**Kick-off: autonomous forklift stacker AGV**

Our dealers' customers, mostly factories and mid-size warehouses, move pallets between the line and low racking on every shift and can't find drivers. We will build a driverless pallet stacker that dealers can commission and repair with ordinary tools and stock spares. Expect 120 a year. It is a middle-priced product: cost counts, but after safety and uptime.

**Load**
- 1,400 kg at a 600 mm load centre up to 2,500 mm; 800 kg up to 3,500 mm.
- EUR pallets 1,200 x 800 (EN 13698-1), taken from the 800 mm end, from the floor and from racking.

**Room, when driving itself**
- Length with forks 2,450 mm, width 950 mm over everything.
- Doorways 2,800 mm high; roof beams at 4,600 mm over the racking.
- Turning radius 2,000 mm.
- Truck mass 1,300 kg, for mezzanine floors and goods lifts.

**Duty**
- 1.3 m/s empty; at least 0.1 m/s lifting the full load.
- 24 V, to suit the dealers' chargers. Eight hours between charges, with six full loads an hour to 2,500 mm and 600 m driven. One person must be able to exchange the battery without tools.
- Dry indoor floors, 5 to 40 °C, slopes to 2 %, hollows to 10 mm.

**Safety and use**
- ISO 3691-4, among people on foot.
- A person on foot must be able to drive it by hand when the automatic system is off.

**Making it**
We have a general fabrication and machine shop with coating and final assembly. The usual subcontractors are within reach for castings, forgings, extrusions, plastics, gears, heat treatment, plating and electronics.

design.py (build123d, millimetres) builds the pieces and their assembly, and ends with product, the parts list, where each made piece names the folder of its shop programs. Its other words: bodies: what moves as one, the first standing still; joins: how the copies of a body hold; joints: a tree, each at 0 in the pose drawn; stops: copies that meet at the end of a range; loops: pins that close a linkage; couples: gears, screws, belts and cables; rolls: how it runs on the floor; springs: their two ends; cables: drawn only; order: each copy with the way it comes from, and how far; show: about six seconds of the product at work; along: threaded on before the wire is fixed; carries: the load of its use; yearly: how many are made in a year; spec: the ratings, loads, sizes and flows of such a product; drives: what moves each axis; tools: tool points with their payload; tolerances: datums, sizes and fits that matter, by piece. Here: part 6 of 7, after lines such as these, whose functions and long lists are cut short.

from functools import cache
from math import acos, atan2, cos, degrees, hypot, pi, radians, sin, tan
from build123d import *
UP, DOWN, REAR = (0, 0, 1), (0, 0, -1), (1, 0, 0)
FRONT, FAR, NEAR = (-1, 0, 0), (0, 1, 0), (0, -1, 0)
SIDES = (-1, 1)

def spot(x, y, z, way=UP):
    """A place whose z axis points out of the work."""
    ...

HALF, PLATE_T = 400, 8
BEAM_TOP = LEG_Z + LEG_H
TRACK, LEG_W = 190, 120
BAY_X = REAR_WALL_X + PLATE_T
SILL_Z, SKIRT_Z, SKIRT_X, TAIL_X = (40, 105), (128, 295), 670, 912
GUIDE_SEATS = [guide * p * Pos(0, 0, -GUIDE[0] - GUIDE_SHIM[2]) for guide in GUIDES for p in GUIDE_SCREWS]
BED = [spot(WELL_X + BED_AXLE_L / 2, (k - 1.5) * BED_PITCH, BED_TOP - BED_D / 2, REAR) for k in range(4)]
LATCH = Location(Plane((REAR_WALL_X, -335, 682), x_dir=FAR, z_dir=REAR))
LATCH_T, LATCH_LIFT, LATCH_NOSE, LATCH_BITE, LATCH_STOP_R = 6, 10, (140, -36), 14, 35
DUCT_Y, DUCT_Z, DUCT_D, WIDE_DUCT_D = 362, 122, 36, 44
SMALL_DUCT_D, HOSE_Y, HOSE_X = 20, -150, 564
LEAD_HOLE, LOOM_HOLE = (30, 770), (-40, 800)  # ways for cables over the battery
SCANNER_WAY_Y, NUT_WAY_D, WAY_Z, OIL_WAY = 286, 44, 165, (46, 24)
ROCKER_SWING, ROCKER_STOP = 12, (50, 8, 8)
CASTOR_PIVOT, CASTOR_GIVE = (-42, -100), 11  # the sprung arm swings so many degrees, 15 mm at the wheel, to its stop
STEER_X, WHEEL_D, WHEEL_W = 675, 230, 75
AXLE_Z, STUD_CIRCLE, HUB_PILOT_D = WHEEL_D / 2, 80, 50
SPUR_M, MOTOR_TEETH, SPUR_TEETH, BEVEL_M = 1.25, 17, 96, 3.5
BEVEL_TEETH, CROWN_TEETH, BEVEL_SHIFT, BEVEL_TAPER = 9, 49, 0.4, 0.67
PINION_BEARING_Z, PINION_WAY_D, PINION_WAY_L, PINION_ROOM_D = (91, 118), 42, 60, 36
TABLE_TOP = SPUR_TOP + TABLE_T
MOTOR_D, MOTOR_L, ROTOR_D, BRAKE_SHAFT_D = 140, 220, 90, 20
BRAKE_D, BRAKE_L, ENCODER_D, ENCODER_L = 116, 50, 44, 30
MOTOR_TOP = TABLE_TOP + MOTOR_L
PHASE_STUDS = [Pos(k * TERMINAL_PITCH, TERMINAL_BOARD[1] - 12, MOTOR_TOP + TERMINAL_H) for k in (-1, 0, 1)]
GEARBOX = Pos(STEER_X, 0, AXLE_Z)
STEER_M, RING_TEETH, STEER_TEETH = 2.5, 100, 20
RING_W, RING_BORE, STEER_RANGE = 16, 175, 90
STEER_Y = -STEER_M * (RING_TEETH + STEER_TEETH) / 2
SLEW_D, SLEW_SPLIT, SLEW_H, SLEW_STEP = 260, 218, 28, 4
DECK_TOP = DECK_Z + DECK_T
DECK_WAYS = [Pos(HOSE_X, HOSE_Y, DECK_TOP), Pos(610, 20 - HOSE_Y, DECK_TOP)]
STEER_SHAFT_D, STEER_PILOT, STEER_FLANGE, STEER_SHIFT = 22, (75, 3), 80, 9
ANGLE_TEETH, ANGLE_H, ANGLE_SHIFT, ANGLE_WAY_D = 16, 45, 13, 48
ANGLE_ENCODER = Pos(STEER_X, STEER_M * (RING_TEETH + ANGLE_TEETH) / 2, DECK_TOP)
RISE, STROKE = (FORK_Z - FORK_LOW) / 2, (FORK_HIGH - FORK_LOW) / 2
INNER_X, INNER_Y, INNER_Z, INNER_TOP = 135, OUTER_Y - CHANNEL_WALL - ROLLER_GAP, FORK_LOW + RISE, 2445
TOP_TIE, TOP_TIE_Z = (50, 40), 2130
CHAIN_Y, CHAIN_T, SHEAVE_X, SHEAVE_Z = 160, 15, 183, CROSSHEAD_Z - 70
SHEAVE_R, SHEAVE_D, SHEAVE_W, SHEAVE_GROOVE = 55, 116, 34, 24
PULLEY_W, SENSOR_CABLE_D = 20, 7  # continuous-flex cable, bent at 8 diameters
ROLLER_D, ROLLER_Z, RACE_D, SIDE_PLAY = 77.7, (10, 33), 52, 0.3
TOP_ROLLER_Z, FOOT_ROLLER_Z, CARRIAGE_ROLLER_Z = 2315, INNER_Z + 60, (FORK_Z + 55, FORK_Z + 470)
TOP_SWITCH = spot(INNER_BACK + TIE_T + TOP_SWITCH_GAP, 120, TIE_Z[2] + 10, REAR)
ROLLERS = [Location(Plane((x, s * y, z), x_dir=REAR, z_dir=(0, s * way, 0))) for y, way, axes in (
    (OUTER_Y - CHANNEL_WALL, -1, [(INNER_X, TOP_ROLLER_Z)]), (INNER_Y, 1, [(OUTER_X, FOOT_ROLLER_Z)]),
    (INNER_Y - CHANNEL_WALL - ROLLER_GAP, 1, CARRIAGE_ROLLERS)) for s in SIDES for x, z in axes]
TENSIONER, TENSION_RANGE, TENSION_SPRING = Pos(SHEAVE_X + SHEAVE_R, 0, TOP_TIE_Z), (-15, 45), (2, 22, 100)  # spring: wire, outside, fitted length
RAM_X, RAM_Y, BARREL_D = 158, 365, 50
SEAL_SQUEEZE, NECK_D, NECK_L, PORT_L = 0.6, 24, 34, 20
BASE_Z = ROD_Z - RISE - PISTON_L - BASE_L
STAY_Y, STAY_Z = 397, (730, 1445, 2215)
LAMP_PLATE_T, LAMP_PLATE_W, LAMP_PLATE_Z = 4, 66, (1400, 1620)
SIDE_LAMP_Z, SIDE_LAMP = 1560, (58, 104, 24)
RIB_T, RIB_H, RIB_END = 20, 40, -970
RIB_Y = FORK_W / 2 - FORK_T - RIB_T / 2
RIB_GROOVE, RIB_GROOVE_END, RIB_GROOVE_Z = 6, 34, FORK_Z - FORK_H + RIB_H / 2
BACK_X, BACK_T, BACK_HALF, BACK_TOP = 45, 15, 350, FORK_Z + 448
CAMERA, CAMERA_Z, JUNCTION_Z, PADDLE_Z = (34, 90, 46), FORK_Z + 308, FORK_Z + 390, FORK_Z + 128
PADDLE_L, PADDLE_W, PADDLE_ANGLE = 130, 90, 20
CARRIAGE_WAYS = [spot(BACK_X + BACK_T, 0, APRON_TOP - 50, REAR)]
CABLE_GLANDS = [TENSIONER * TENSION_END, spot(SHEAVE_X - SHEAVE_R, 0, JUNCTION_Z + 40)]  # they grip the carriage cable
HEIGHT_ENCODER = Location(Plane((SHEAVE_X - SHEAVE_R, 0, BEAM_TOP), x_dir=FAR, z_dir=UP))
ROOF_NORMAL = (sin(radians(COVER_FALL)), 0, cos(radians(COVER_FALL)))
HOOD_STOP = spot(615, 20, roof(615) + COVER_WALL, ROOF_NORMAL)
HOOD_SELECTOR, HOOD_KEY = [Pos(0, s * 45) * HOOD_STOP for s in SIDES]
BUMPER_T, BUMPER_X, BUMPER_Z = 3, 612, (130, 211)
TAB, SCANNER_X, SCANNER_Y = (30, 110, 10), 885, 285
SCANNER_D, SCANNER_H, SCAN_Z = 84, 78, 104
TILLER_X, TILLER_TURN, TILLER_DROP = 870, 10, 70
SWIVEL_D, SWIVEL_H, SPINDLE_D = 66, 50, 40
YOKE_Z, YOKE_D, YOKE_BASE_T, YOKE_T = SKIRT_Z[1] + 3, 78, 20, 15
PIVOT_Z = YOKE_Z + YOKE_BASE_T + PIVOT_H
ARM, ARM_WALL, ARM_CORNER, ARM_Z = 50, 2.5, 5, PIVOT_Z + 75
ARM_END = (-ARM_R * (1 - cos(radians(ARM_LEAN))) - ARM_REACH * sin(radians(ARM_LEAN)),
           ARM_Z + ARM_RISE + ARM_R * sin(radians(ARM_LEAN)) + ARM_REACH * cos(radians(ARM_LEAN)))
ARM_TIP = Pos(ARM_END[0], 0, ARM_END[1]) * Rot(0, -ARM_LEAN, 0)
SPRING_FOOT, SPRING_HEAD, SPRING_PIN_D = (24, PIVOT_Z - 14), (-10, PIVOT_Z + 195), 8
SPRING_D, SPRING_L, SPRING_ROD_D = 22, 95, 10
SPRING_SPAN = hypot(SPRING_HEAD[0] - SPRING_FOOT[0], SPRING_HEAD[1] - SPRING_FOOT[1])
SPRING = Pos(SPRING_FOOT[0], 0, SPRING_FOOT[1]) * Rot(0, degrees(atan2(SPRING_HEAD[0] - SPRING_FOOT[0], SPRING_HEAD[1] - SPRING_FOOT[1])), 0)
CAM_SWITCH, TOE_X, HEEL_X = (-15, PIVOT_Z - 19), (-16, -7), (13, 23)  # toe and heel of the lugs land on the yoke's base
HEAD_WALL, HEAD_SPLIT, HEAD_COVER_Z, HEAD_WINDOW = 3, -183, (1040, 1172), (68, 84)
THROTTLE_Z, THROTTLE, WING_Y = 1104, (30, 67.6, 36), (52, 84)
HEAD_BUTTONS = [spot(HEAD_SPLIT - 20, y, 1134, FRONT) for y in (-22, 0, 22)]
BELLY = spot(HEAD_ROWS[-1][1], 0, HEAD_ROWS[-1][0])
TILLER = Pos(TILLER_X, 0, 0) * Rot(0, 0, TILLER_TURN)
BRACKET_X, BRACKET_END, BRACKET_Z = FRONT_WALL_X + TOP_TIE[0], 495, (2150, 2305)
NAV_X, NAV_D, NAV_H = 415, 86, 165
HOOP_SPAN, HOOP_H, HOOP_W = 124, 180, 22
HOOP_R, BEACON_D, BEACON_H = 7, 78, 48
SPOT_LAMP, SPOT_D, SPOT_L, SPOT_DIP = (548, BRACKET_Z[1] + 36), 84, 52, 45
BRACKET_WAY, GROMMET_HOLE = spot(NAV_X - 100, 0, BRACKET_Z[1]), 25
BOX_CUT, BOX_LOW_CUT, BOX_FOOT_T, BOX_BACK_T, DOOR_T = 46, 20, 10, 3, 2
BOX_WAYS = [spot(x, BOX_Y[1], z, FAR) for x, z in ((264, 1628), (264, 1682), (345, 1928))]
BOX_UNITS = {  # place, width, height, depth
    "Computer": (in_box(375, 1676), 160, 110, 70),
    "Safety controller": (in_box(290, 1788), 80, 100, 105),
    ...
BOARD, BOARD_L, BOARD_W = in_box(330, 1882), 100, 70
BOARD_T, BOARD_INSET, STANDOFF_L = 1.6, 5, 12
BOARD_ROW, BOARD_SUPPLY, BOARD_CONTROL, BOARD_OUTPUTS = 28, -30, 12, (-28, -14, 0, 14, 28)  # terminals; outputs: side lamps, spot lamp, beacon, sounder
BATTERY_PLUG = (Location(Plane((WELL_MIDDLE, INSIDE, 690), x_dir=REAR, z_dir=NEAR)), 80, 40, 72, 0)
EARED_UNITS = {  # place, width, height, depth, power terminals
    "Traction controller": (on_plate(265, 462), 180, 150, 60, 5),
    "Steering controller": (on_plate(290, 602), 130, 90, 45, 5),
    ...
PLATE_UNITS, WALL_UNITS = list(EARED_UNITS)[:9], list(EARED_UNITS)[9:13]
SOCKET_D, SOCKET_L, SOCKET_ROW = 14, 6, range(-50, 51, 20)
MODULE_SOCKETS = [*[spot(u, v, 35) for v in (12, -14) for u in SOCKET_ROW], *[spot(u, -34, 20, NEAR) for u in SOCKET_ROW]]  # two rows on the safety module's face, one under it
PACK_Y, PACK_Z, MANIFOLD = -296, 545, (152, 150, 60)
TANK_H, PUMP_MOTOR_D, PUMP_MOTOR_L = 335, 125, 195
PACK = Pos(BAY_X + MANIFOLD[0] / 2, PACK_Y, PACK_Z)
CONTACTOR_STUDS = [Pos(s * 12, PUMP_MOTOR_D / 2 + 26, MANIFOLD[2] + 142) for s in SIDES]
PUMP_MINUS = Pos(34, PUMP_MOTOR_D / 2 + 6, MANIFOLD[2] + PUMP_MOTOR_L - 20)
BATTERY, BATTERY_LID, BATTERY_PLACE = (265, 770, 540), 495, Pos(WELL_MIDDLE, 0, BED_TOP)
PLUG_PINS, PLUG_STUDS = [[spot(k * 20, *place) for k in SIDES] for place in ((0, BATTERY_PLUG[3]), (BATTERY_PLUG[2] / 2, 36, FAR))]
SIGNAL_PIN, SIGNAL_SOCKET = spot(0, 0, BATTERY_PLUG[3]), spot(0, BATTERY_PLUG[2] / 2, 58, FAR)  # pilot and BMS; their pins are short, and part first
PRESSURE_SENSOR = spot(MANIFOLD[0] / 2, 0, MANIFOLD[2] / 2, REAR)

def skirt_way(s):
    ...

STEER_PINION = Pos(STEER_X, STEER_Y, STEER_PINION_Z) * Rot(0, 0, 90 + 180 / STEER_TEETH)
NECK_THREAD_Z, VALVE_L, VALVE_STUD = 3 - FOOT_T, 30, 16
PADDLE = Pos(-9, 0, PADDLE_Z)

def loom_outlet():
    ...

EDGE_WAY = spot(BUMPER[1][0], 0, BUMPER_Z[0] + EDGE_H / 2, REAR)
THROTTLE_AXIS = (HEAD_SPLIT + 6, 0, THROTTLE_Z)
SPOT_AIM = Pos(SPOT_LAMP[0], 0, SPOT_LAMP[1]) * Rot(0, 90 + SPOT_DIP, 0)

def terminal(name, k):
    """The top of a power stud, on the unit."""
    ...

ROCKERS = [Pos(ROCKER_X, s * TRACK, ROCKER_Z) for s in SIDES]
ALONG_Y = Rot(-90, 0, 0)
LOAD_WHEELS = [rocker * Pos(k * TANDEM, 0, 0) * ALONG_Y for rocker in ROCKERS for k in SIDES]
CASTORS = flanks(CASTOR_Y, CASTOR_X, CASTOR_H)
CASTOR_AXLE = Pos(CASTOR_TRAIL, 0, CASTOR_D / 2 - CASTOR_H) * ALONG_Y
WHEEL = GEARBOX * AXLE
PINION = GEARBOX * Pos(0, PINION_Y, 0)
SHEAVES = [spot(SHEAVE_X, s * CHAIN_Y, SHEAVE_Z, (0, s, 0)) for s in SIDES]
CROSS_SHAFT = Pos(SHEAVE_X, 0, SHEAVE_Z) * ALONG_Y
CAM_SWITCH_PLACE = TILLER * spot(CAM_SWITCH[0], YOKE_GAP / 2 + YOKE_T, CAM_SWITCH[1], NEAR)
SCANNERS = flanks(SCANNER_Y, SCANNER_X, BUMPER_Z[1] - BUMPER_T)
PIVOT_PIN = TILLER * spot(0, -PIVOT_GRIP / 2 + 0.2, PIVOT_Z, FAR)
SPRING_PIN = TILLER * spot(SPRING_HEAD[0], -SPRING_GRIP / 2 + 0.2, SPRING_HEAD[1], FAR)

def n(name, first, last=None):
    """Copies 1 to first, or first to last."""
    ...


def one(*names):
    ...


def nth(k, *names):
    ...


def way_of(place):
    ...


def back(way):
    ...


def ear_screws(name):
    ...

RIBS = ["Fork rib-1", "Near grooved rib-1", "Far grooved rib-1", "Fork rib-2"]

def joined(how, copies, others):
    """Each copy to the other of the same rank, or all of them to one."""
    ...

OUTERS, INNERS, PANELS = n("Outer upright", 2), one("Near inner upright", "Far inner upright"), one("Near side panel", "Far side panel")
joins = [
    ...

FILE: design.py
    *joined("press", one("Motor seal", "Motor pinion"), one("Turntable", "Traction rotor")),
    *joined("press", n("Mast dowel", 4), "Front bulkhead-1"), *joined("press", n("Mast dowel", 4), [f"Mast lug-{k}" for k in (1, 3, 2, 4)]),
    *joined("press", n("Case dowel", 2), "Spur case-1"), *joined("press", n("Ring dowel", 2), "Turntable-1"),
    *joined("press", n("Yoke cheek", 2), "Spring dowel-1"), *joined("press", n("Standoff", 4), "Box back-1"),
    *joined("press", n("Threaded insert", 4), "Tiller head-1"),  # knurled, and pressed in hot
    # Self-adhesive strips
    *joined("glue", n("Reflective strip", 2), n("Fork", 2)), *joined("glue", ["Safety edge-1"], "Bumper band-1"),
]


def joint(name, kind, on, moves, place, **more):
    return {"name": name, "type": kind, "on": on, "moves": moves, "at": list(place.position), "axis": way_of(place), **more}


joints = [
    joint("lift", "slide", "frame", "inner mast", Pos(INNER_X, 0, TOP_ROLLER_Z), range=[-RISE, STROKE - RISE]),
    joint("forks", "slide", "inner mast", "carriage", Pos(INNER_X, 0, CARRIAGE_ROLLER_Z[0]), range=[-RISE, STROKE - RISE]),
    joint("steering", "hinge", "frame", "drive unit", GEARBOX * Pos(0, 0, TABLE_TOP + RING_W + SLEW_H / 2), range=[-STEER_RANGE, STEER_RANGE]),
    joint("steering pinion", "hinge", "frame", "steering pinion", Pos(STEER_X, STEER_Y, DECK_TOP)),
    joint("encoder pinion", "hinge", "frame", "encoder pinion", ANGLE_ENCODER),
    joint("traction", "hinge", "drive unit", "drive wheel", WHEEL),
    joint("pinion shaft", "hinge", "drive unit", "pinion shaft", PINION * Pos(0, 0, PINION_BEARING_Z[1])),
    joint("rotor", "hinge", "drive unit", "rotor", GEARBOX * Pos(0, 0, TABLE_TOP + MOTOR_L / 2)),
    joint("tiller swivel", "hinge", "frame", "yoke", Pos(TILLER_X, 0, SKIRT_Z[1]), range=[-90 - TILLER_TURN, 90 - TILLER_TURN],
          holds_by=one("Swivel housing", "Swivel spindle")),
    joint("tiller", "hinge", "yoke", "tiller", TILLER * spot(0, 0, PIVOT_Z, FAR), range=[0, TILLER_DROP], holds_by="hand"),
    joint("gas spring", "hinge", "tiller", "gas spring", TILLER * spot(SPRING_HEAD[0], 0, SPRING_HEAD[1], FAR)),
    joint("gas spring rod", "slide", "gas spring", "gas spring rod", TILLER * SPRING * Pos(0, 0, SPRING_SPAN - SPRING_L)),
    joint("throttle", "hinge", "tiller", "butterfly", TILLER * spot(*THROTTLE_AXIS, FAR), range=[-30, 30], holds_by=one("Throttle", "Butterfly")),
    joint("paddle", "hinge", "carriage", "paddle", PADDLE * ALONG_Y, range=[-PADDLE_ANGLE, 0], holds_by=one("Load switch", "Load paddle")),
    *[joint(f"roller {k + 1}", "hinge", ("frame", "inner mast", "carriage", "carriage")[k // 2], f"roller {k + 1}", p * Pos(0, 0, sum(ROLLER_Z) / 2))
      for k, p in enumerate(ROLLERS)],
    *[joint(f"sheave {k + 1}", "hinge", "inner mast", f"sheave {k + 1}", Pos(p.position) * ALONG_Y) for k, p in enumerate(SHEAVES)],
    joint("cable pulley", "hinge", "inner mast", "cable pulley", CROSS_SHAFT),
    joint("tensioner", "slide", "frame", "tensioner", TENSIONER * Pos(0, 0, TOP_TIE[1] / 2), range=list(TENSION_RANGE), holds_by="load"),
    joint("battery latch", "hinge", "frame", "battery latch", LATCH * Pos(0, 0, -1 - LATCH_T / 2), range=[0, LATCH_LIFT], holds_by="hand"),
    joint("battery", "slide", "frame", "battery", BATTERY_PLACE * spot(0, 0, 0, NEAR), range=[0, 2 * HALF], comes_out=True, after={"battery latch": LATCH_LIFT},
          holds_by=one("Battery latch", "Battery")),
    *[joint(f"bed roller {k + 1}", "hinge", "frame", f"bed roller {k + 1}", p) for k, p in enumerate(BED)],
    *[joint(f"rocker {k + 1}", "hinge", "frame", f"rocker {k + 1}", p * ALONG_Y, range=[-ROCKER_SWING, ROCKER_SWING]) for k, p in enumerate(ROCKERS)],
    *[joint(f"load wheel {k + 1}", "hinge", f"rocker {k // 2 + 1}", f"load wheel {k + 1}", p) for k, p in enumerate(LOAD_WHEELS)],
    *[joint(f"castor {k + 1}", "hinge", "frame", f"castor {k + 1}", p * Pos(0, 0, -20)) for k, p in enumerate(CASTORS)],
    # The castors' soft springs leave the drive wheel 4 kN of load in a hollow 10 deep
    *[joint(f"castor arm {k + 1}", "hinge", f"castor {k + 1}", f"castor arm {k + 1}", p * spot(CASTOR_PIVOT[0], 0, CASTOR_PIVOT[1], NEAR), range=[0, CASTOR_GIVE],
            holds_by=nth(k + 1, "Castor fork", "Castor arm")) for k, p in enumerate(CASTORS)],
    *[joint(f"castor wheel {k + 1}", "hinge", f"castor arm {k + 1}", f"castor wheel {k + 1}", p * CASTOR_AXLE) for k, p in enumerate(CASTORS)],
]
stops = [
    {"joint": "lift", "at": -RISE, "between": one("Piston", "Cylinder base")}, {"joint": "lift", "at": STROKE - RISE, "between": one("Piston", "Gland")},
    {"joint": "tiller", "at": 0, "between": one("Arm lug", "Yoke base")}, {"joint": "tiller", "at": TILLER_DROP, "between": one("Arm lug", "Yoke base")},
    *[{"joint": f"rocker {k}", "at": s * ROCKER_SWING, "between": [f"Rocker-{2 * k}", f"Rocker stop-{2 * k}"]} for k in (1, 2) for s in SIDES],
    {"joint": "paddle", "at": -PADDLE_ANGLE, "between": one("Load paddle", "Apron")},
    *[{"joint": f"castor arm {k}", "at": angle, "between": nth(k, "Castor arm", "Castor fork")} for k in (1, 2) for angle in (0, CASTOR_GIVE)],
    *[{"joint": "battery latch", "at": angle, "between": ["Battery latch-1", "Latch screw-2"]} for angle in (0, LATCH_LIFT)],
    {"joint": "battery", "at": 0, "between": one("Battery", "Battery buffer")},
    {"joint": "tensioner", "at": TENSION_RANGE[0], "between": one("Tension clip", "Top tie")},
    {"joint": "tensioner", "at": TENSION_RANGE[1], "between": one("Tension sleeve", "Top tie")},
]
couples = [
    {"follows": "forks", "drive": "lift", "ratio": 1, "cable": True},
    {"follows": "steering pinion", "drive": "steering", "ratio": -RING_TEETH / STEER_TEETH, "between": one("Steering pinion", "Ring gear")},
    {"follows": "encoder pinion", "drive": "steering", "ratio": -RING_TEETH / ANGLE_TEETH, "between": one("Encoder pinion", "Ring gear")},
    {"follows": "pinion shaft", "drive": "traction", "ratio": -CROWN_TEETH / BEVEL_TEETH, "between": one("Bevel pinion", "Crown wheel")},
    {"follows": "rotor", "drive": "pinion shaft", "ratio": -SPUR_TEETH / MOTOR_TEETH, "between": one("Motor pinion", "Spur wheel")},
]


# Order of assembly

def put(copies, way, travel=150):
    return {"put": [copies] if isinstance(copies, str) else copies, "from": list(way), "travel": travel}


def each(copies, way, travel=150):
    return [put(copy, way, travel) for copy in copies]


def outward(copies, travel=150):
    """Near and far copies in turn, each from its own side."""
    return [put(copy, (NEAR, FAR)[k % 2], travel) for k, copy in enumerate(copies)]


def group(name, first, *steps):
    return {"group": name, "steps": [{"put": [first] if isinstance(first, str) else first}, *steps]}


def bearing(name, k):
    return [f"{name} inner-{k}", f"{name} outer-{k}"]


def roller_steps(k):
    way = way_of(ROLLERS[k - 1])
    return [put(nth(k, "Roller bearing inner", "Roller"), way, 40), put(n("Roller screw", 2 * k - 1, 2 * k), way, 30)]


def stub_steps(first, last):
    return [put(f"Roller stub-{k}", way_of(ROLLERS[k - 1]), 30) for k in range(first, last + 1)]


def anchor_steps(k):
    return [group(f"anchor {k}", f"Chain anchor-{k}", put(f"Anchor lock nut-{k}", DOWN, 150)), put(f"@anchor {k}", UP, 150), put(f"Anchor nut-{k}", DOWN, 100),
            put(f"Anchor pin-{k}", (FAR, NEAR)[1 - k % 2], 30)]


def load_wheel_group(k):
    return group(f"load wheel {k}", f"Load wheel-{k}", put(bearing("Wheel bearing", 2 * k - 1), NEAR, 30), put(bearing("Wheel bearing", 2 * k), FAR, 30),
                 put(f"Load axle-{k}", NEAR), *outward(n("Axle spacer", 2 * k - 1, 2 * k), 30))


def rocker_steps(k):
    wheels = (2 * k - 1, 2 * k)
    return [*map(load_wheel_group, wheels), group(f"rocker {k}", f"Rocker-{2 * k - 1}", *[put(f"@load wheel {w}", FAR, 40) for w in wheels],
                                                  put(f"Rocker-{2 * k}", FAR, 40)),
            put(f"@rocker {k}", DOWN), put(f"Rocker pin-{k}", (NEAR, FAR)[k - 1]), put(n("Pin screw", *wheels), UP, 50)]


def cylinder_steps(k):
    return [group(f"gland {k}", f"Gland-{k}", put(f"Rod seal-{k}", UP, 40), put(f"Rod guide ring-{k}", UP, 30), put(f"Wiper-{k}", UP, 20),
                  put(f"Gland O-ring-{k}", DOWN, 20)),
            group(f"rod {k}", f"Piston-{k}", put(f"Piston guide ring-{k}", DOWN, 40), put(f"Piston seal-{k}", DOWN, 30), put(f"Piston rod-{k}", UP, 40)),
            group(f"cylinder {k}", f"Cylinder barrel-{k}", put(f"Cylinder base-{k}", DOWN, 30), put(f"Cylinder collar-{k}", UP, 30),
                  put(f"@rod {k}", UP, 1800), put(f"@gland {k}", UP, 250), put(f"Cylinder breather-{k}", REAR, 20))]


def eared(name):
    way = way_of(EARED_UNITS[name][0])
    return [put(f"{name}-1", way, 40), put(ear_screws(name), way, 30)]


def cover_screws(first, last, way):
    return [put(n(name, first, last), way, 20) for name in ("Cover sleeve", "Hood screw")]


def sideways(copies, *moves):
    return {"put": [copies] if isinstance(copies, str) else copies, "path": [list(move) for move in moves]}


TILLER_FRONT, TILLER_FAR, ARM_WAY = way_of(TILLER * spot(0, 0, 0, FRONT)), way_of(PIVOT_PIN), way_of(TILLER * ARM_TIP)
chassis_steps = [
    {"put": ["Base beam-1"]}, put(n("Leg cheek", 4), FRONT), put(n("Rocker stop", 4), UP), put(n("Leg nose", 2), FRONT),
    put("Front bulkhead-1", UP), put("Battery floor-1", REAR),
    put("Rear bulkhead-1", REAR), put(n("Battery rail", 2), FRONT), *outward(PANELS), put("Sill-1", DOWN), put(n("Stabiliser block", 2), DOWN),
    put(n("Castor shelf", 2), REAR, 250),
    put(n("Deck web", 2), UP), put("Rear skirt-1", REAR), put("Tiller shelf-1", UP, 650),
    group("deck", "Deck-1", put(n("Steering stop", 2), DOWN, 30)), put("@deck", UP, 650), put("Cover bridge-1", UP), put("Bumper tab-1", REAR),
    put([*n("Front grommet", 3), *n("Rear grommet", 4)], REAR, 30), put(n("Deck grommet", 2), UP, 30),
    *[put(f"Skirt grommet-{k}", way_of(skirt_way(s)), 20) for k, s in enumerate(SIDES, 1)],
    *rocker_steps(1), *rocker_steps(2), *[put(nth(k, "Castor plate", "Castor fork", "Castor arm", "Castor wheel"), DOWN, 200) for k in (1, 2)],
    *[sideways(f"Castor bolt-{k + 1}", (0, 0, -28), (0, SIDES[k % 2] * 25, 0), (0, 0, -200)) for k in range(8)],
    *[put(nth(k, "Bed axle", "Bed roller"), DOWN, 200) for k in range(1, len(BED) + 1)],
    put(n("Bed screw", len(BED)), FRONT, 30), put(n("Bed shoulder screw", len(BED)), REAR, 30),
    put(n("Guide shim", len(GUIDE_SEATS)), REAR, 20), put(n("Battery guide", 2), REAR, 30), put(n("Guide screw", len(GUIDE_SEATS)), REAR, 30),
    *[step for k in (1, 2) for step in (group(f"stabiliser {k}", f"Stabiliser-{k}", put(f"Stabiliser nut-{k}", UP, 60)), put(f"@stabiliser {k}", DOWN, 60))],
]
drive_steps = [
    group("wheel shaft", "Wheel shaft-1", put(n("Wheel stud", 5), NEAR, 40)),
    group("bevel pinion", "Bevel pinion-1", put("Pinion shim-1", UP, 100), put(bearing("Pinion bearing", 1), UP, 100),
          put(one("Pinion spacer", "Cup spacer"), UP, 100), put(bearing("Pinion bearing", 2), UP, 70)),
    group("turntable", "Turntable-1", put(n("Ring dowel", 2), UP, 30), put("Motor seal-1", UP, 30)),
    group("drive unit", "Bevel case-1", put(bearing("Hub bearing", 1), NEAR, 50), put("Wheel seal-1", NEAR, 30), put("@wheel shaft", NEAR, 160),
          put("Crown spacer-1", FAR, 110), put("@bevel pinion", UP, 100), put("Crown wheel-1", FAR, 90), put("Crown shim-1", FAR, 40),
          put("Bearing cover-1", FAR, 50), put(n("Cover screw", 8), FAR, 30), put("Oil plug-1", FAR, 30), put(bearing("Shaft bearing", 1), FAR, 50),
          put("Lock nut-1", FAR, 30), put("End cap-1", FAR, 20), put("Spur case-1", UP, 60), put("Spur wheel-1", UP, 60), put("Spur nut-1", UP, 30),
          put(n("Case dowel", 2), UP, 20), put("@turntable", UP, 30), put([*n("Neck bolt", 4), *n("Case screw", 6)], UP, 90), put("Filler plug-1", REAR, 30),
          put("Gearbox breather-1", UP, 20), put("Ring gear-1", UP, 100), put(one("Slewing inner ring", "Slewing outer ring"), UP, 100),
          put(n("Ring screw", 8), UP, 70), put(one("Wheel rim", "Drive tyre"), NEAR, 100), put(n("Wheel nut", 5), NEAR, 30)),
    put("@drive unit", DOWN, 400), put([*n("Slewing screw", 3), *n("Slewing screw", 6, 8)], UP, 40),
    *[sideways(f"Slewing screw-{k}", (0, 0, 60), (0, y, 0), (0, 0, 600)) for k, y in ((4, 70), (5, -70))],
    group("motor", one("Traction stator", "Traction rotor"), put("Motor pinion-1", DOWN, 40), put("Brake key-1", NEAR, 20),
          put(one("Brake body", "Brake disc"), UP, 90), put(n("Brake screw", 3), UP, 70), put("Motor encoder-1", UP, 40), put(n("Encoder screw", 2), UP, 20)),
    put("@motor", UP, 650), put(n("Motor screw", 4), UP, 260),
    group("steering motor", one("Steering motor", "Steering shaft"), put("Steering key-1", way_of(STEER_PINION * spot(0, 0, 0, REAR)), 20),
          put("Steering pinion-1", DOWN, 50), put("Pinion washer-1", DOWN, 20), put("Pinion screw-1", DOWN, 30)),
    sideways("@steering motor", (0, 0, STEER_PILOT[1] + 0.5), (0, -STEER_SHIFT, 0), (0, 0, 600)), put(n("Steering screw", 4), UP, 30),
    sideways(one("Steering encoder", "Encoder pinion"), (0, ANGLE_SHIFT, 0), (0, 0, 100)), put(n("Steering screw", 5, 6), UP, 30),
]
mast_steps = [
    group("carriage", "Apron-1", put(RIBS, DOWN, 320), put(n("Rib strip", 4), FRONT, 50), put(n("Fork", 2), FRONT, 1050), put(n("Fork tip", 2), FRONT),
          put(n("Heel block", 2), REAR), put("Apron cap-1", UP), put("Back plate-1", REAR), put(n("Carriage cheek", 2), REAR),
          put(one("Chain bar", "Cable tab"), REAR), *stub_steps(5, 8), *[step for k in range(5, 9) for step in roller_steps(k)], *anchor_steps(3),
          *anchor_steps(4), *outward(n("Reflective strip", 2), 20), put(n("Strip screw", 6), NEAR, 20), put(n("Strip screw", 7, 12), FAR, 20),
          put(n("Fork tip sensor", 2), DOWN, 60), put(n("Tip screw", 4), UP, 30), put("Pallet camera-1", FRONT), put(n("Camera screw", 2), REAR, 30),
          put(one("Load switch", "Load paddle"), FRONT),
          put(n("Paddle screw", 2), FRONT, 30), put("Carriage grommet-1", REAR, 30), *eared("Junction box"), put("Cable gland-2", UP, 20),
          put("Wire screw-1", DOWN, 20)),
    group("inner mast", n("Inner tie", 2), put(INNERS, FRONT), *outward(n("Mast lip", 2), 50), put(n("Mast cap", 2), UP), *stub_steps(3, 4), *roller_steps(3),
          *roller_steps(4), put("@carriage", DOWN, 700)),
    *[group(f"sheave {k}", f"Sheave-{k}", put(bearing("Sheave bearing", k), (NEAR, FAR)[k - 1], 40),
            put(f"Sheave spacer-{2 * k - 1}", (FAR, NEAR)[k - 1], 20), put(f"Sheave spacer-{2 * k}", (NEAR, FAR)[k - 1], 20)) for k in (1, 2)],
    group("crosshead", "Crosshead-1", put([*n("Sheave hanger", 4), "Cable keeper-1"], DOWN), put("@sheave 1", DOWN), put("@sheave 2", DOWN), put(n("Pulley spacer", 2), DOWN),
          put("Cable pulley-1", DOWN), put("Sheave shaft-1", NEAR, 420), *outward(n("Circlip", 2), 20),
          put(n("Pin screw", 5, 6), DOWN, 30)),
    *cylinder_steps(1), *cylinder_steps(2),
    group("tensioner", "Tension sleeve-1", put("Tension spring-1", UP, 170)),
    group("mast", OUTERS, put(one("Lower tie", "Middle tie", "Upper tie", "Top tie"), REAR), put(n("Head plate", 2), UP),
          *outward([*n("Mast lug", 4), *n("Cylinder stay", 6), *n("Cylinder foot", 2), *n("Screw tab", 4), *n("Lamp plate", 2)]),
          put("Bracket plate-1", REAR), put("Scanner bracket-1", REAR), put("Scanner hoop-1", UP), *stub_steps(1, 2), *roller_steps(1), *roller_steps(2),
          put(n("Wear pad", 2), UP), put("Track wiper-1", FAR, 40), put("Track wiper-2", NEAR, 40), put(n("Wiper bolt", 2), NEAR, 40),
          put(n("Wiper bolt", 3, 4), FAR, 40),
          put(n("Pad screw", 2), NEAR, 40), put(n("Pad screw", 3, 4), FAR, 40), put("@inner mast", DOWN, 2500), put("@cylinder 1", UP, 2000),
          put("@cylinder 2", UP, 2000), put(n("Cylinder nut", 2), DOWN, 60), put(n("Hose-burst valve", 2), DOWN, 60),
          *anchor_steps(1), *anchor_steps(2), sideways("@tensioner", (0, 0, -65), (100, 0, 0)), put("Tension clip-1", FRONT, 20),
          put("Cable gland-1", DOWN, 20), put("@crosshead", UP, 200),
          put([*n("Crosshead bolt", 4), *n("Rod bolt", 2)], UP, 60)),
    *eared("Height encoder"), put("@mast", UP, 900), put(n("Mast bolt", 8), REAR, 50), put(n("Mast dowel", 4), REAR, 50), put("Proximity switch-1", REAR, 40),
    put("Switch nut-4", REAR, 70),
]
power_steps = [
    group("power pack", "Pump manifold-1", put("Pump motor-1", UP, 40), put(n("Pump screw", 4), UP, 30), put("Oil tank-1", DOWN, 300),
          *outward(n("Tank screw", 2), 20), put("Pressure sensor-1", REAR, 30)),
    put("@power pack", UP, 700), put(n("Pack bolt", 2), FRONT, 40), sideways("Safety module-1", (70, 0, 0), (0, 0, 400)),
    put(ear_screws("Safety module"), REAR, 30), *[step for name in [*WALL_UNITS[1:], "Charging contacts"] for step in eared(name)],
    group("controller plate", "Controller plate-1", *[step for name in PLATE_UNITS for step in eared(name)]), put("@controller plate", UP, 550),
    put(n("Plate screw", 4), REAR, 30),
    *outward(n("Cylinder shield", 2)), *[sideways(copy, (-15, 0, 0), (0, SIDES[k % 2] * 120, 0)) for k, copy in enumerate(n("Shield screw", 4))],
    put(n("Shield screw", 5, 7), NEAR, 20), put(n("Shield screw", 8, 10), FAR, 20),
    put(n("Battery buffer", 2), NEAR, 30), *eared("Battery plug"), put("Battery-1", NEAR, 850), sideways("Battery latch-1", (0, 0, 16), (0, 15, 0), (0, 0, 200)),
    put(n("Latch screw", 2), FRONT, 30),
]
kit_steps = [
    group("door", "Box door-1", put(one("Display", "Sounder", "Reset button", "Emergency stop button"), NEAR, 60),
          put([*n("Button nut", 3), *n("Display screw", 2)], FAR, 60)),
    group("control box", "Box shell-1", put("Box foot-1", FRONT), put("Box back-1", FAR), put(n("Door tab", 4), NEAR), put(n("Standoff", 4), FAR, 30),
          put("Signal board-1", NEAR, 200), put(n("Board screw", 4), NEAR, 20),
          put(one(*BOX_UNITS), NEAR, 200), put(n("Unit screw", 12), FAR, 20), put(["Antenna-1", *n("Grommet", 3)], FAR, 20), put("Antenna nut-1", NEAR, 20),
          put("@door", NEAR, 80), put(n("Door screw", 7), NEAR, 20)),
    put("@control box", REAR, 300), put(n("Box screw", 4), FRONT, 30), put(one("Beacon") + ["Grommet-4"], UP, 30), put(n("Beacon screw", 2), DOWN, 30),
    put("Navigation scanner-1", NEAR), put(n("Scanner screw", 5, 6), DOWN, 20), put(n("Bracket spacer", 2), DOWN, 80), put(n("Bracket screw", 2), NEAR, 20),
    put(n("Bracket screw", 3, 4), FAR, 20),
    put(one("Spot lamp", "Spot lens"), UP), put(n("Spot screw", 2), UP, 20), put(n("Spot nut", 2), DOWN, 20), *outward(n("Side lamp", 2), 40),
    put(n("Lamp screw", 2), NEAR, 20), put(n("Lamp screw", 3, 4), FAR, 20),
    group("bumper", "Bumper band-1", put("Bumper top-1", UP), put("Safety edge-1", REAR),
          *[put(nth(k, "Safety scanner", "Scanner window"), DOWN) for k in (1, 2)], put(n("Scanner screw", 4), UP, 20)),
    put("@bumper", REAR, 350), put(n("Bumper screw", 2), NEAR, 20), put(n("Bumper screw", 3, 4), FAR, 20), put(n("Bumper screw", 5, 6), UP, 20),
    put(one("Swivel housing", "Swivel spindle"), DOWN, 300), put(n("Swivel screw", 4), UP, 30),
    put("Mast guard-1", REAR), *cover_screws(7, 12, REAR),
    sideways("Lid-1", (20, 0, 0), (0, 0, 200)), *cover_screws(1, 2, ROOF_NORMAL), put("Grommet-5", way_of(loom_outlet()), 20),
    group("hood", "Hood-1", put(["Emergency stop button-2", *one("Key switch", "Mode selector")], ROOF_NORMAL, 60),
          put(n("Button nut", 4, 6), back(ROOF_NORMAL), 60)),
    sideways("@hood", (10, 0, 0), (0, 0, 620)),
    *cover_screws(3, 4, ROOF_NORMAL), *cover_screws(5, 6, REAR),
]
tiller_steps = [
    group("yoke", "Yoke base-1", put(n("Yoke cheek", 2), UP), put("Yoke key-1", back(TILLER_FRONT), 20)), put("@yoke", UP, 90), put("Yoke nut-1", DOWN, 30),
    put("Tiller switch nut-1", UP, 70), put("Tiller switch-1", TILLER_FAR, 40),
    put(one("Gas spring", "Gas spring rod"), UP, 80), put("Spring dowel-1", TILLER_FAR, 60),
    group("arm", "Tiller arm-1", put("Arm lug-1", back(TILLER_FAR), 30), put("Arm lug-2", TILLER_FAR, 30), put(n("Screw tab", 5, 6), ARM_WAY, 50)),
    put("@arm", UP, 260), put(n("Tiller shim", 2), back(TILLER_FRONT), 40),
    put(one("Tiller pin", "Spring pin"), back(TILLER_FAR), 80), put("Tiller pin clip-1", back(way_of(PIVOT_PIN * spot(0, 0, 0, REAR))), 20),
    put("Spring pin clip-1", back(way_of(SPRING_PIN * spot(0, 0, 0, REAR))), 15),
    group("head cover", "Head cover-1", put(n("Tiller button", 3), TILLER_FRONT, 30), put(n("Switch nut", 3), back(TILLER_FRONT), 30)),
    group("head", "Tiller head-1", put(n("Threaded insert", 4), TILLER_FRONT, 30), put("Grip-1", back(TILLER_FAR), 120), put("Grip-2", TILLER_FAR, 120),
          put(n("Grip screw", 2), TILLER_FRONT, 50), put("Belly button-1", UP, 40),
          sideways("Belly nut-1", (0, 0, -38), Vector(TILLER_FRONT) * 80), put(one("Throttle", "Butterfly"), TILLER_FRONT, 80),
          put("@head cover", TILLER_FRONT, 50), put(n("Head cover screw", 2), TILLER_FRONT, 40)),
    put("@head", ARM_WAY, 100), put("Head screw-1", back(TILLER_FAR), 30), put("Head screw-2", TILLER_FAR, 30),
]


# Cables and hoses
# Cable ties hold them every 200 mm and beside each grommet; the ties are left out

def cable(d, finish, *corners):
    """Straight runs and bends of 3.3 diameters; a name among the corners is the body that carries those after it."""
    body, points = "frame", []
    for corner in corners:
        if isinstance(corner, str):
            body = corner
        else:
            points.append((body, Vector(corner)))
    ways = [(b - a).normalized() for (_, a), (_, b) in zip(points, points[1:])]
    through = [(*points[0], ways[0])]
    for (body, corner), before, after in zip(points[1:], ways, ways[1:]):
        reach = 3.3 * d * tan(radians(before.get_angle(after)) / 2)
        through += [(body, corner - before * reach, before), (body, corner + after * reach, after)] if reach > 0.5 else [(body, corner, after)]
    return {"d": d, "finish": finish, "through": [[body, list(point), list(way)] for body, point, way in [*through, (*points[-1], ways[-1])]]}


def at(frame, x=0, y=0, z=0):
    return (frame * Pos(x, y, z)).position


def pole(name, k):
    return at(EARED_UNITS[name][0], *terminal(name, k))


def plug(name, u):
    """On the signal plug of a motor controller."""
    place, _, height, depth, _ = EARED_UNITS[name]
    return at(place, u, 19 - height / 2, depth + 14)


def socket(name, u=0):
    place, _, height, depth = BOX_UNITS[name]
    return at(place, u, 8 - height / 2, depth + 6)


def on_face(name, u, v):
    place, _, _, depth, _ = EARED_UNITS[name]
    return at(place, u, v, depth)


def hub(u, v):
    return on_face("Distribution box", u, v)


def module(k):
    return at(EARED_UNITS["Safety module"][0] * MODULE_SOCKETS[k], 0, 0, SOCKET_L)


def from_below(k, z):
    """Along the rear bulkhead, and up into the safety module."""
    end = module(k)
    return [(end.X, 80 if end.Y > SOCKET_ROW[0] else -80, z), (end.X, end.Y, z), end]


def board(u, v):
    return at(BOARD, u, v, STANDOFF_L - BOX_BACK_T + BOARD_T)


def leave(end, x):
    """Straight off a terminal in the motor bay."""
    return [end, (x, end.Y, end.Z)]


def reach(end, x):
    return leave(end, x)[::-1]


def box_link(d, start, end, y=-243):
    return cable(d, GREY_LEAD, start, (start.X, y, start.Z), (end.X, y, end.Z), end)


def over_sheave(y, d, finish, start, end):
    """Up from the fixed mast, over the cross shaft and down to the carriage."""
    turn = [["inner mast", [SHEAVE_X + SHEAVE_R * cos(a := radians(k * 45)), y, SHEAVE_Z + SHEAVE_R * sin(a)], [-sin(a), 0, cos(a)]] for k in range(5)]
    return {"d": d, "finish": finish, "through": [*cable(d, finish, *start)["through"], *turn, *cable(d, finish, "carriage", *end)["through"]]}


def steering_loop(d, finish, start, x, y, *end):
    """In to the steering axis and up; from there a free arch, which twists with the steering, leads over to the frame."""
    top = AXLE_Z + MOTOR_TOP
    rise = cable(d, finish, "drive unit", start, (start.X, start.Y, max(start.Z + 20, top + BRAKE_L)), (x, y, top + 140), (x, y, top + 175))
    return {**rise, "through": rise["through"] + cable(d, finish, (*tuple(end[0])[:2], top + 175), *end)["through"]}


def behind_door(place, depth):
    return at(place, 0, 0, -depth)


RED_LEAD, BLACK_LEAD, GREY_LEAD, ORANGE_LEAD = "red rubber", "black rubber", "grey rubber", "orange rubber"
FALL_X, RISE_X, JUNCTION_LOW = SHEAVE_X - SHEAVE_R, SHEAVE_X + SHEAVE_R, JUNCTION_Z - 25
HUB_TOP, LAMP_WAY, VALVE_Z = 745, BOX_WAYS[2].position, BASE_Z - NECK_L - VALVE_L
MINUS, PLUS = [at(BATTERY_PLUG[0] * p, 0, 0, 10) for p in PLUG_STUDS]
BMS_SOCKET = at(BATTERY_PLUG[0] * SIGNAL_SOCKET, 0, 0, SOCKET_L)
GROOVE_Y, WAY_HEIGHT = TRACK - RIB_Y + (RIB_GROOVE - RIB_T) / 2, CARRIAGE_WAYS[0].position.Z
STEER_TOP, PUMP_STUDS = DECK_TOP + 245, [at(PACK * p) for p in (CONTACTOR_STUDS[0], PUMP_MINUS)]

# Supply rails
#   Battery rail: 24 V, 210 Ah battery with its own fuse, 350 A plug, 300 A fuse, main and safety contactor in series (400 A each); 50 mm2.
#     All loads together draw 275 A. While the pump runs, the traction controller is held to 75 A, so that the rail peaks at 325 A for a few seconds.
#   Traction branch: 35 mm2 to the traction controller (75 A, 250 A peak). Pump branch: 200 A fuse, 35 mm2 to the pump motor (170 A).
#   Steering branch: after the contactors, 50 A fuse, 10 mm2 to the steering controller (20 A, 70 A peak).
#   Charging branch: 100 A fuse, 16 mm2; the charge contactor keeps the contacts dead until the truck stands at its charger.
#   Control rail: 15 A fuse, DC converter; the key switch's first contact leads from that fuse to the converter's on/off input. 24 V, 10 A through the
#     distribution box and the mast loom to the control box. Lamps and sounder hang on the signal board (2 A).
#   Key rail: the key switch's second contact, from the same fuse, ahead of the contactors; 1.5 mm2 to the key inputs of both motor controllers (1 A),
#     which so stay awake through a stop, and to the precharge relay. That fills their capacitors through 10 ohm (2.6 A); the contactors close only
#     when both report 90 % of the battery's voltage, and a stop opens the relay with them.
# Loads and inputs
#   Traction motor: three 25 mm2 phase cables from the traction controller; motor encoder and temperature sensor: its signal plug, by the loop over the steering axis.
#   Steering motor: three 10 mm2 phase cables from the steering controller; its encoder: the signal plug.
#   Battery: an eight-core lead from the plug's signal contacts to the safety module: pilot loop, the BMS's contacts "may discharge" and "may charge", and CAN.
#     The pilot parts 13 mm before the power pins, and opens all contactors. "May charge" lies in the charge contactor's coil line and ends regeneration;
#     charge, current limits and warnings go by CAN to the motion controller, which ends lifting at 20 % and sends the truck to its charger.
#   Safety module, the safety controller's outstation in the motor bay, on a safety bus through the distribution box and the mast loom:
#     in: both channels of the motor, steering and height encoders, pressure sensor, safety scanners, safety edge, hood stop button, mode selector, tiller head
#       with its belly switch, tiller switch and swivel sensor, the battery's pilot and BMS contacts, and the contactors' mirror contacts;
#     out: coils of the main and the safety contactor (one channel each), precharge relay, brake, pump contactor, lowering valve;
#       so a stop cuts all drives and sets the brake.
#   Safety controller: door stop button, reset button, mast switch. It picks the scanners' fields from speed and steering angle, and allows only 0.3 m/s
#     forks first, where the scanners do not see, or with the forks over 500 mm (ISO 3691-4).
#     Modes, locked by the selector's key; a change stops the truck until it is reset. Automatic: the tiller's controls are dead, and a tiller that is pulled
#       down stops the truck. Manual: the computer's orders are barred, and the brake is on unless the tiller stands in its range for driving.
#     Load chart, from height and pressure; it stops the pump after 0.3 s over the limit, which leaves 11 % for friction and a tenth on top of that:
#       1,400 kg to 2,500 mm (129 bar at rest, 145 lifting, limit 160); 1,100 kg to 3,000 mm (limit 130); 800 kg to 3,500 mm (limit 102).
#   Charge contactor, horn: motion controller, by the mast loom and the distribution box. Traction and steering controller, BMS: its CAN bus, through the safety module.
#   Pallet camera, load switch, fork tip sensors: junction box and carriage cable. Navigation scanner, WLAN client, computer: network switch. Inertial sensor: motion controller.
power_cables = [
    *[cable(13, finish, start, (start.X, start.Y, LEAD_HOLE[1] - 2), (468 + s * 8, 250, LEAD_HOLE[1]), (468 + s * 8, LEAD_HOLE[0] + s * 8, LEAD_HOLE[1]),
            (585 - s * 8, LEAD_HOLE[0] + s * 8, LEAD_HOLE[1]), *end)
      for s, finish, start, end in ((1, RED_LEAD, PLUS, [(634, 140, 790), *reach(pole("Main fuse", 0), 634)]),
                                    (-1, BLACK_LEAD, MINUS, [(650, 130, 770), (690, 337, 700), *reach(pole("Traction controller", 4), 690)]))],
    cable(13, RED_LEAD, *leave(pole("Main fuse", 1), 668), *reach(pole("Main contactor", 1), 668)),
    cable(13, RED_LEAD, *leave(pole("Main contactor", 0), 650), *reach(pole("Safety contactor", 0), 650)),
    cable(11, RED_LEAD, *leave(pole("Safety contactor", 1), 645), *reach(pole("Traction controller", 3), 645)),
    cable(11, RED_LEAD, *leave(pole("Safety contactor", 1), 654), (630, 300, 812), (589, 150, 818), (589, -40, 818), (630, -155, 780), *reach(pole("Pump fuse", 0), 630)),
    cable(11, RED_LEAD, *leave(pole("Pump fuse", 1), 602), (602, -115, 790), PUMP_STUDS[0] + Vector(0, 0, 43), PUMP_STUDS[0]),
    cable(11, BLACK_LEAD, *leave(pole("Traction controller", 4), 652), (630, 358, 620), (615, 358, 812), (575, 200, 820), (575, -120, 820),
          PUMP_STUDS[1] + Vector(0, 0, 73), PUMP_STUDS[1]),
    cable(6, RED_LEAD, *leave(pole("Safety contactor", 1), 630), (620, 250, 745), *reach(pole("Branch fuses", 2), 612)),
    cable(6, RED_LEAD, *leave(pole("Branch fuses", 3), 604), (630, 230, 690), *reach(pole("Steering controller", 3), 630)),
    cable(6, BLACK_LEAD, *leave(pole("Traction controller", 4), 627), *reach(pole("Steering controller", 4), 627)),
    cable(4, RED_LEAD, *leave(pole("Main fuse", 1), 601), (601, 300, 788), *reach(pole("Branch fuses", 5), 594)),
    cable(4, RED_LEAD, *leave(pole("Branch fuses", 4), 601), *reach(pole("DC converter", 2), 601)),
    cable(4, BLACK_LEAD, *leave(pole("Traction controller", 4), 622), (606, 222, 560), *reach(pole("DC converter", 3), 601)),
    *[cable(4, finish, *leave(pole("DC converter", k), 603 + 6 * k), *reach(hub(42, 14 - 12 * k), 603 + 6 * k))
      for k, finish in ((0, RED_LEAD), (1, BLACK_LEAD))],
    cable(4, RED_LEAD, *leave(pole("Branch fuses", 4), 590), (600, 150, 803), at(HOOD_KEY, 0, 4, -73), at(HOOD_KEY, 0, 4, -42)),
    cable(4, RED_LEAD, at(HOOD_KEY, 0, -4, -42), at(HOOD_KEY, 0, -4, -66), (630, 50, 770), *reach(on_face("DC converter", -40, -20), 618)),
    cable(3, RED_LEAD, at(HOOD_KEY, -6, 0, -42), at(HOOD_KEY, -6, 0, -58), (597, 92, 790), (597, 92, 700), (618, 92, 660), (618, 96, 540), (600, 122, 470),
          *reach(pole("Precharge relay", 0), 598)),
    cable(3, RED_LEAD, *leave(pole("Precharge relay", 0), 588), (592, 150, 400), (624, 165, 388), (630, 240, 388), *reach(plug("Traction controller", 6), 630)),
    cable(3, RED_LEAD, *leave(plug("Traction controller", 14), 638), *reach(plug("Steering controller", 0), 638)),
    cable(3, RED_LEAD, *leave(pole("Precharge relay", 1), 617), (617, 301, 470), *reach(pole("Traction controller", 3), 617)),
    cable(8, RED_LEAD, (618, HALF, 490), (618, 358, 490), *reach(pole("Charge contactor", 1), 620)),
    cable(8, RED_LEAD, *leave(pole("Charge contactor", 0), 632), *reach(pole("Branch fuses", 0), 626)),
    cable(8, RED_LEAD, *leave(pole("Branch fuses", 1), 618), (618, 280, 792), *reach(pole("Main fuse", 1), 618)),
    cable(8, BLACK_LEAD, (628, HALF, 490), (628, 362, 490), pole("Traction controller", 4)),
    *[steering_loop(10, ORANGE_LEAD, at(GEARBOX * stud_top), STEER_X + 12 * (k - 1), 12, *reach(pole("Traction controller", k), 708 + 12 * k))
      for k, stud_top in enumerate(PHASE_STUDS)],
    *[cable(6, ORANGE_LEAD, (STEER_X + 8 * k, STEER_Y, STEER_TOP), (STEER_X + 8 * k, STEER_Y, z), (574, -70, z), (574, 70, z), (616, 200, z),
            *reach(pole("Steering controller", k), 616)) for k, z in enumerate((663, 669.5, 676))],
]
bay_cables = [
    steering_loop(5, GREY_LEAD, at(GEARBOX, 10, -4, MOTOR_TOP + BRAKE_L + ENCODER_L), STEER_X + 10, -1, *reach(plug("Traction controller", -22), 744)),
    steering_loop(5, GREY_LEAD, at(GEARBOX, -10, -4, MOTOR_TOP + BRAKE_L + ENCODER_L), STEER_X - 10, -1, *reach(module(1), 592)),
    steering_loop(5, GREY_LEAD, at(GEARBOX, -25, -30, MOTOR_TOP + BRAKE_L), STEER_X - 5, -8, *reach(module(0), 592)),  # brake
    cable(5, GREY_LEAD, at(HOOD_STOP, 0, 0, -42), at(HOOD_STOP, 0, 0, -64), (596, 0, 770), *reach(module(3), 596)),
    cable(4, GREY_LEAD, *leave(on_face("Safety contactor", -16, -22), 610), (606, 215, 684), (606, 100, 684), *reach(module(5), 590)),
    cable(4, GREY_LEAD, *leave(on_face("Main contactor", -16, -22), 612), (600, 80, 620), *reach(module(11), 584)),
    cable(4, GREY_LEAD, at(PACK, 8, MANIFOLD[1] / 2 + 55, MANIFOLD[2] / 2), (612, -130, PACK_Z + MANIFOLD[2] / 2), (584, -80, 590), *reach(module(6), 584)),
    cable(4, GREY_LEAD, at(PACK * PRESSURE_SENSOR, 0, 0, 36), at(PACK * PRESSURE_SENSOR, 0, 0, 52), (725, -205, 630), (640, -180, 630), (590, -80, 606),
          *reach(module(7), 590)),
    cable(4, GREY_LEAD, at(PACK, 0, PUMP_MOTOR_D / 2 + 45, 165), (604, -135, PACK_Z + 165), (616, -135, 640), (596, -60, 612), *reach(module(8), 596)),
    cable(8, GREY_LEAD, *leave(plug("Traction controller", -7), 646), (630, 130, 446), (560, 72, 460), (560, 72, 560), (597, 45, 580), *reach(module(10), 597)),
    cable(8, GREY_LEAD, *[at(EARED_UNITS[name][0], 0, s * (EARED_UNITS[name][2] / 2 - 1), 18) for s, name in zip(SIDES, ("Distribution box", "Safety module"))]),
    cable(5, GREY_LEAD, (STEER_X - 15, STEER_Y, STEER_TOP), (STEER_X - 15, STEER_Y, 650), (581, -70, 660), (581, 70, 660), (615, 100, 576),
          *reach(plug("Steering controller", -20), 615)),
    cable(4, GREY_LEAD, *leave(plug("Traction controller", 22), 630), *reach(plug("Steering controller", 8), 630)),
    cable(4, GREY_LEAD, at(HOOD_SELECTOR, 0, 0, -42), at(HOOD_SELECTOR, 0, 0, -64), (590, -18, 770), *reach(module(2), 590)),
    cable(6, GREY_LEAD, BMS_SOCKET, (BMS_SOCKET.X, BMS_SOCKET.Y, 745), (440, 250, 745), (440, LEAD_HOLE[0], LEAD_HOLE[1] - 12), (574, LEAD_HOLE[0], LEAD_HOLE[1] - 12),
          (574, 18, 720), (574, 18, 690), (590, 24, 660), *reach(module(4), 590)),
    cable(4, GREY_LEAD, at(EARED_UNITS["Precharge relay"][0], -18, 20, 12), *from_below(17, 444)),
    cable(4, GREY_LEAD, *leave(on_face("Horn", 0, 0), 582), *reach(hub(-42, 14), 582)),
    cable(4, GREY_LEAD, at(EARED_UNITS["Charge contactor"][0], 0, 34, 24), at(EARED_UNITS["Charge contactor"][0], 0, 60, 24), (588, 62, 560), (588, 62, 680),
          *reach(hub(30, -14), 588)),
    cable(5, GREY_LEAD, at(ANGLE_ENCODER, 0, 0, ANGLE_H), at(ANGLE_ENCODER, 0, 0, ANGLE_H + 22), (600, 100, DECK_TOP + 61), *from_below(16, DECK_TOP + 61)),
    cable(5, GREY_LEAD, at(HEIGHT_ENCODER, 0, -31.5, DUCT_Z - BEAM_TOP), (280, 0, DUCT_Z), (470, -HOSE_Y, DUCT_Z), (560, -HOSE_Y, DUCT_Z),
          at(DECK_WAYS[1], 0, -8, -185), at(DECK_WAYS[1], 0, -8, 43), (610, 100, DECK_TOP + 43), *from_below(15, DECK_TOP + 43)),
    *[cable(6, GREY_LEAD, at(scanner, -35, -s * 23.2, WAY_Z - BUMPER_Z[1] + BUMPER_T), at(skirt_way(s), 0, 0, 22), at(skirt_way(s), 0, 0, -60),
            (740, s * 250, 240), (740, s * 250, z), (715, s * 203, z), (640, s * 203, z), (610, s * 115, z), *from_below(k, z))
      for scanner, s, k, z in zip(SCANNERS, SIDES, (12, 14), (DECK_TOP + 26, DECK_TOP + 34))],
    cable(4, GREY_LEAD, EDGE_WAY.position, (985, 0, 148), (955, SCANNER_Y, 160), (SCANNER_X + SCANNER_D / 2, SCANNER_Y, 160)),
]
tiller_cables = [
    cable(5, BLACK_LEAD, *from_below(13, DECK_TOP + 22)[::-1], (610, 115, DECK_TOP + 22), (640, 203, DECK_TOP + 22), (715, 203, DECK_TOP + 22), (752, 235, DECK_TOP + 22),
          (752, 235, 198), (TILLER_X, 100, 198), (TILLER_X, 0, 198), (TILLER_X, 0, SKIRT_Z[1] - 40),
          "yoke", at(TILLER, 0, 0, PIVOT_Z - 27), at(TILLER, -16, 0, PIVOT_Z - 4), at(TILLER, -22, 0, PIVOT_Z + 20),
          "tiller", at(TILLER, -14, 16, ARM_Z - 10), at(TILLER, -14, 17, ARM_Z + 30), at(TILLER, 12, 17, ARM_Z + 100), at(TILLER, 0, 0, ARM_Z + 220),
          at(TILLER, -24, 0, ARM_Z + 320), at(TILLER * ARM_TIP, 0, 0, -180),
          at(TILLER * ARM_TIP, -4, 0, -5), at(TILLER, ARM_END[0] - 4, 0, THROTTLE_Z - 30), at(TILLER, HEAD_SPLIT + THROTTLE[0], 0, THROTTLE_Z + 5)),
    cable(2, BLACK_LEAD, "yoke", at(CAM_SWITCH_PLACE, 0, 0, YOKE_T + 10), at(CAM_SWITCH_PLACE, 0, 0, YOKE_T + 14), at(TILLER, -2, -3.8, CAM_SWITCH[1] - 4),
          at(TILLER, -2, -3.8, 210), "frame", (TILLER_X, -27, 210), (TILLER_X, -27, SKIRT_Z[1] - PLATE_T - SWIVEL_H)),
    cable(3, BLACK_LEAD, (TILLER_X, 27, SKIRT_Z[1] - PLATE_T - SWIVEL_H), (TILLER_X, 27, 210), (TILLER_X - 8, 100, 210), (760, 230, 210), (760, 230, 552),
          (640, 125, 552), (575, 80, 552), (575, 30, 575), (586, 12, 590), *reach(module(9), 586)),
    cable(2, BLACK_LEAD, "tiller", at(TILLER * BELLY, 0, 0, -25), at(TILLER * BELLY, 0, 0, -55), at(TILLER, HEAD_SPLIT + 20, 0, THROTTLE_Z + 27),
          at(TILLER, HEAD_SPLIT + 20, 0, THROTTLE_Z + THROTTLE[2] / 2)),
    *[cable(2, BLACK_LEAD, "tiller", at(TILLER * p, 0, 0, -18), at(TILLER * p, 0, 0, -28),
            at(TILLER * p, 0, 0, -28) + Vector(0, 0, THROTTLE_Z + THROTTLE[2] / 2 - p.position.Z)) for p in HEAD_BUTTONS],
]
mast_cables = [
    cable(14, BLACK_LEAD, (BAY_X + 26, LOOM_HOLE[0], HUB_TOP), (BAY_X + 26, *LOOM_HOLE), (440, *LOOM_HOLE), (400, 200, 755), at(loom_outlet(), 0, 0, -75),
          at(loom_outlet(), 0, 0, 45), (250, 200, 1000), (250, 200, 1540), (264, -20, 1628),
          (264, -165, 1628), (264, -165, 1738)),
    over_sheave(0, SENSOR_CABLE_D, BLACK_LEAD, [(295, -205 + 28, 1682), (261, -177, 1682), (261, 110, 1682), (255, 110, 1850), "tensioner", (RISE_X, 0, 1880),
                                                (RISE_X, 0, TOP_TIE_Z + 60)],
                [at(CABLE_GLANDS[1], 0, 0, 25), (FALL_X, 0, JUNCTION_Z), (BACK_X + BACK_T + 29, 0, JUNCTION_Z)]),
    cable(6, GREY_LEAD, socket("Network switch", 5), (445, -232, 1746), (400, -232, 1930), (LAMP_WAY.X + 5, -170, LAMP_WAY.Z),
          (LAMP_WAY.X + 5, -70, LAMP_WAY.Z), (290, -40, 1990), (290, -40, 2205), at(BRACKET_WAY, 0, -4, -50), at(BRACKET_WAY, 0, -4, 25),
          (NAV_X - 70, -32, BRACKET_Z[1] + 25), (NAV_X - 41, -26.8, BRACKET_Z[1] + 25)),
    cable(4, BLACK_LEAD, board(BOARD_OUTPUTS[3], BOARD_ROW), (344, -160, 1910), (LAMP_WAY.X - 1, -160, LAMP_WAY.Z + 4), (LAMP_WAY.X - 1, -80, LAMP_WAY.Z + 4),
          (284, -50, 1990), (284, -50, 2215), at(BRACKET_WAY, 0, 4, -40), at(BRACKET_WAY, 0, 4, 30),
          (NAV_X - HOOP_SPAN / 2 - 6, 0, BRACKET_Z[1] + 70), (NAV_X - HOOP_SPAN / 2 - 6, 0, BRACKET_Z[1] + HOOP_H + 6),
          (NAV_X - BEACON_D / 2, 0, BRACKET_Z[1] + HOOP_H + 6)),
    cable(4, BLACK_LEAD, board(BOARD_OUTPUTS[2], BOARD_ROW), (330, -155, 1910), (LAMP_WAY.X - 1, -155, LAMP_WAY.Z - 4), (LAMP_WAY.X - 1, -75, LAMP_WAY.Z - 4),
          (284, -30, 1990), (284, -30, 2235), (470, 0, 2255), at(SPOT_AIM, SPOT_D / 2 + 40, 0, -4), at(SPOT_AIM, SPOT_D / 2, 0, -4)),
    *[cable(4, BLACK_LEAD, board(u, BOARD_ROW), (330 + u, -150, 1910), (LAMP_WAY.X - 6, -150, LAMP_WAY.Z + 2.2 * s),
            (LAMP_WAY.X - 6, -90, LAMP_WAY.Z + 2.2 * s), (260, -80, 1965), (240, s * 345, 1965), (240, s * 345, SIDE_LAMP_Z + 60),
            (RAM_X + 60, s * 380, SIDE_LAMP_Z), (RAM_X + 21, s * 386, SIDE_LAMP_Z), (RAM_X + 19, s * (STAY_Y + LAMP_PLATE_T), SIDE_LAMP_Z))
      for s, u in ((-1, BOARD_OUTPUTS[1]), (1, BOARD_OUTPUTS[0]))],
    cable(4, BLACK_LEAD, at(TOP_SWITCH, 0, 0, 76), at(TOP_SWITCH, 0, 0, 96), (290, 0, 1700), (271, -70, 1682), (271, -140, 1682), (275, -140, 1738)),
]
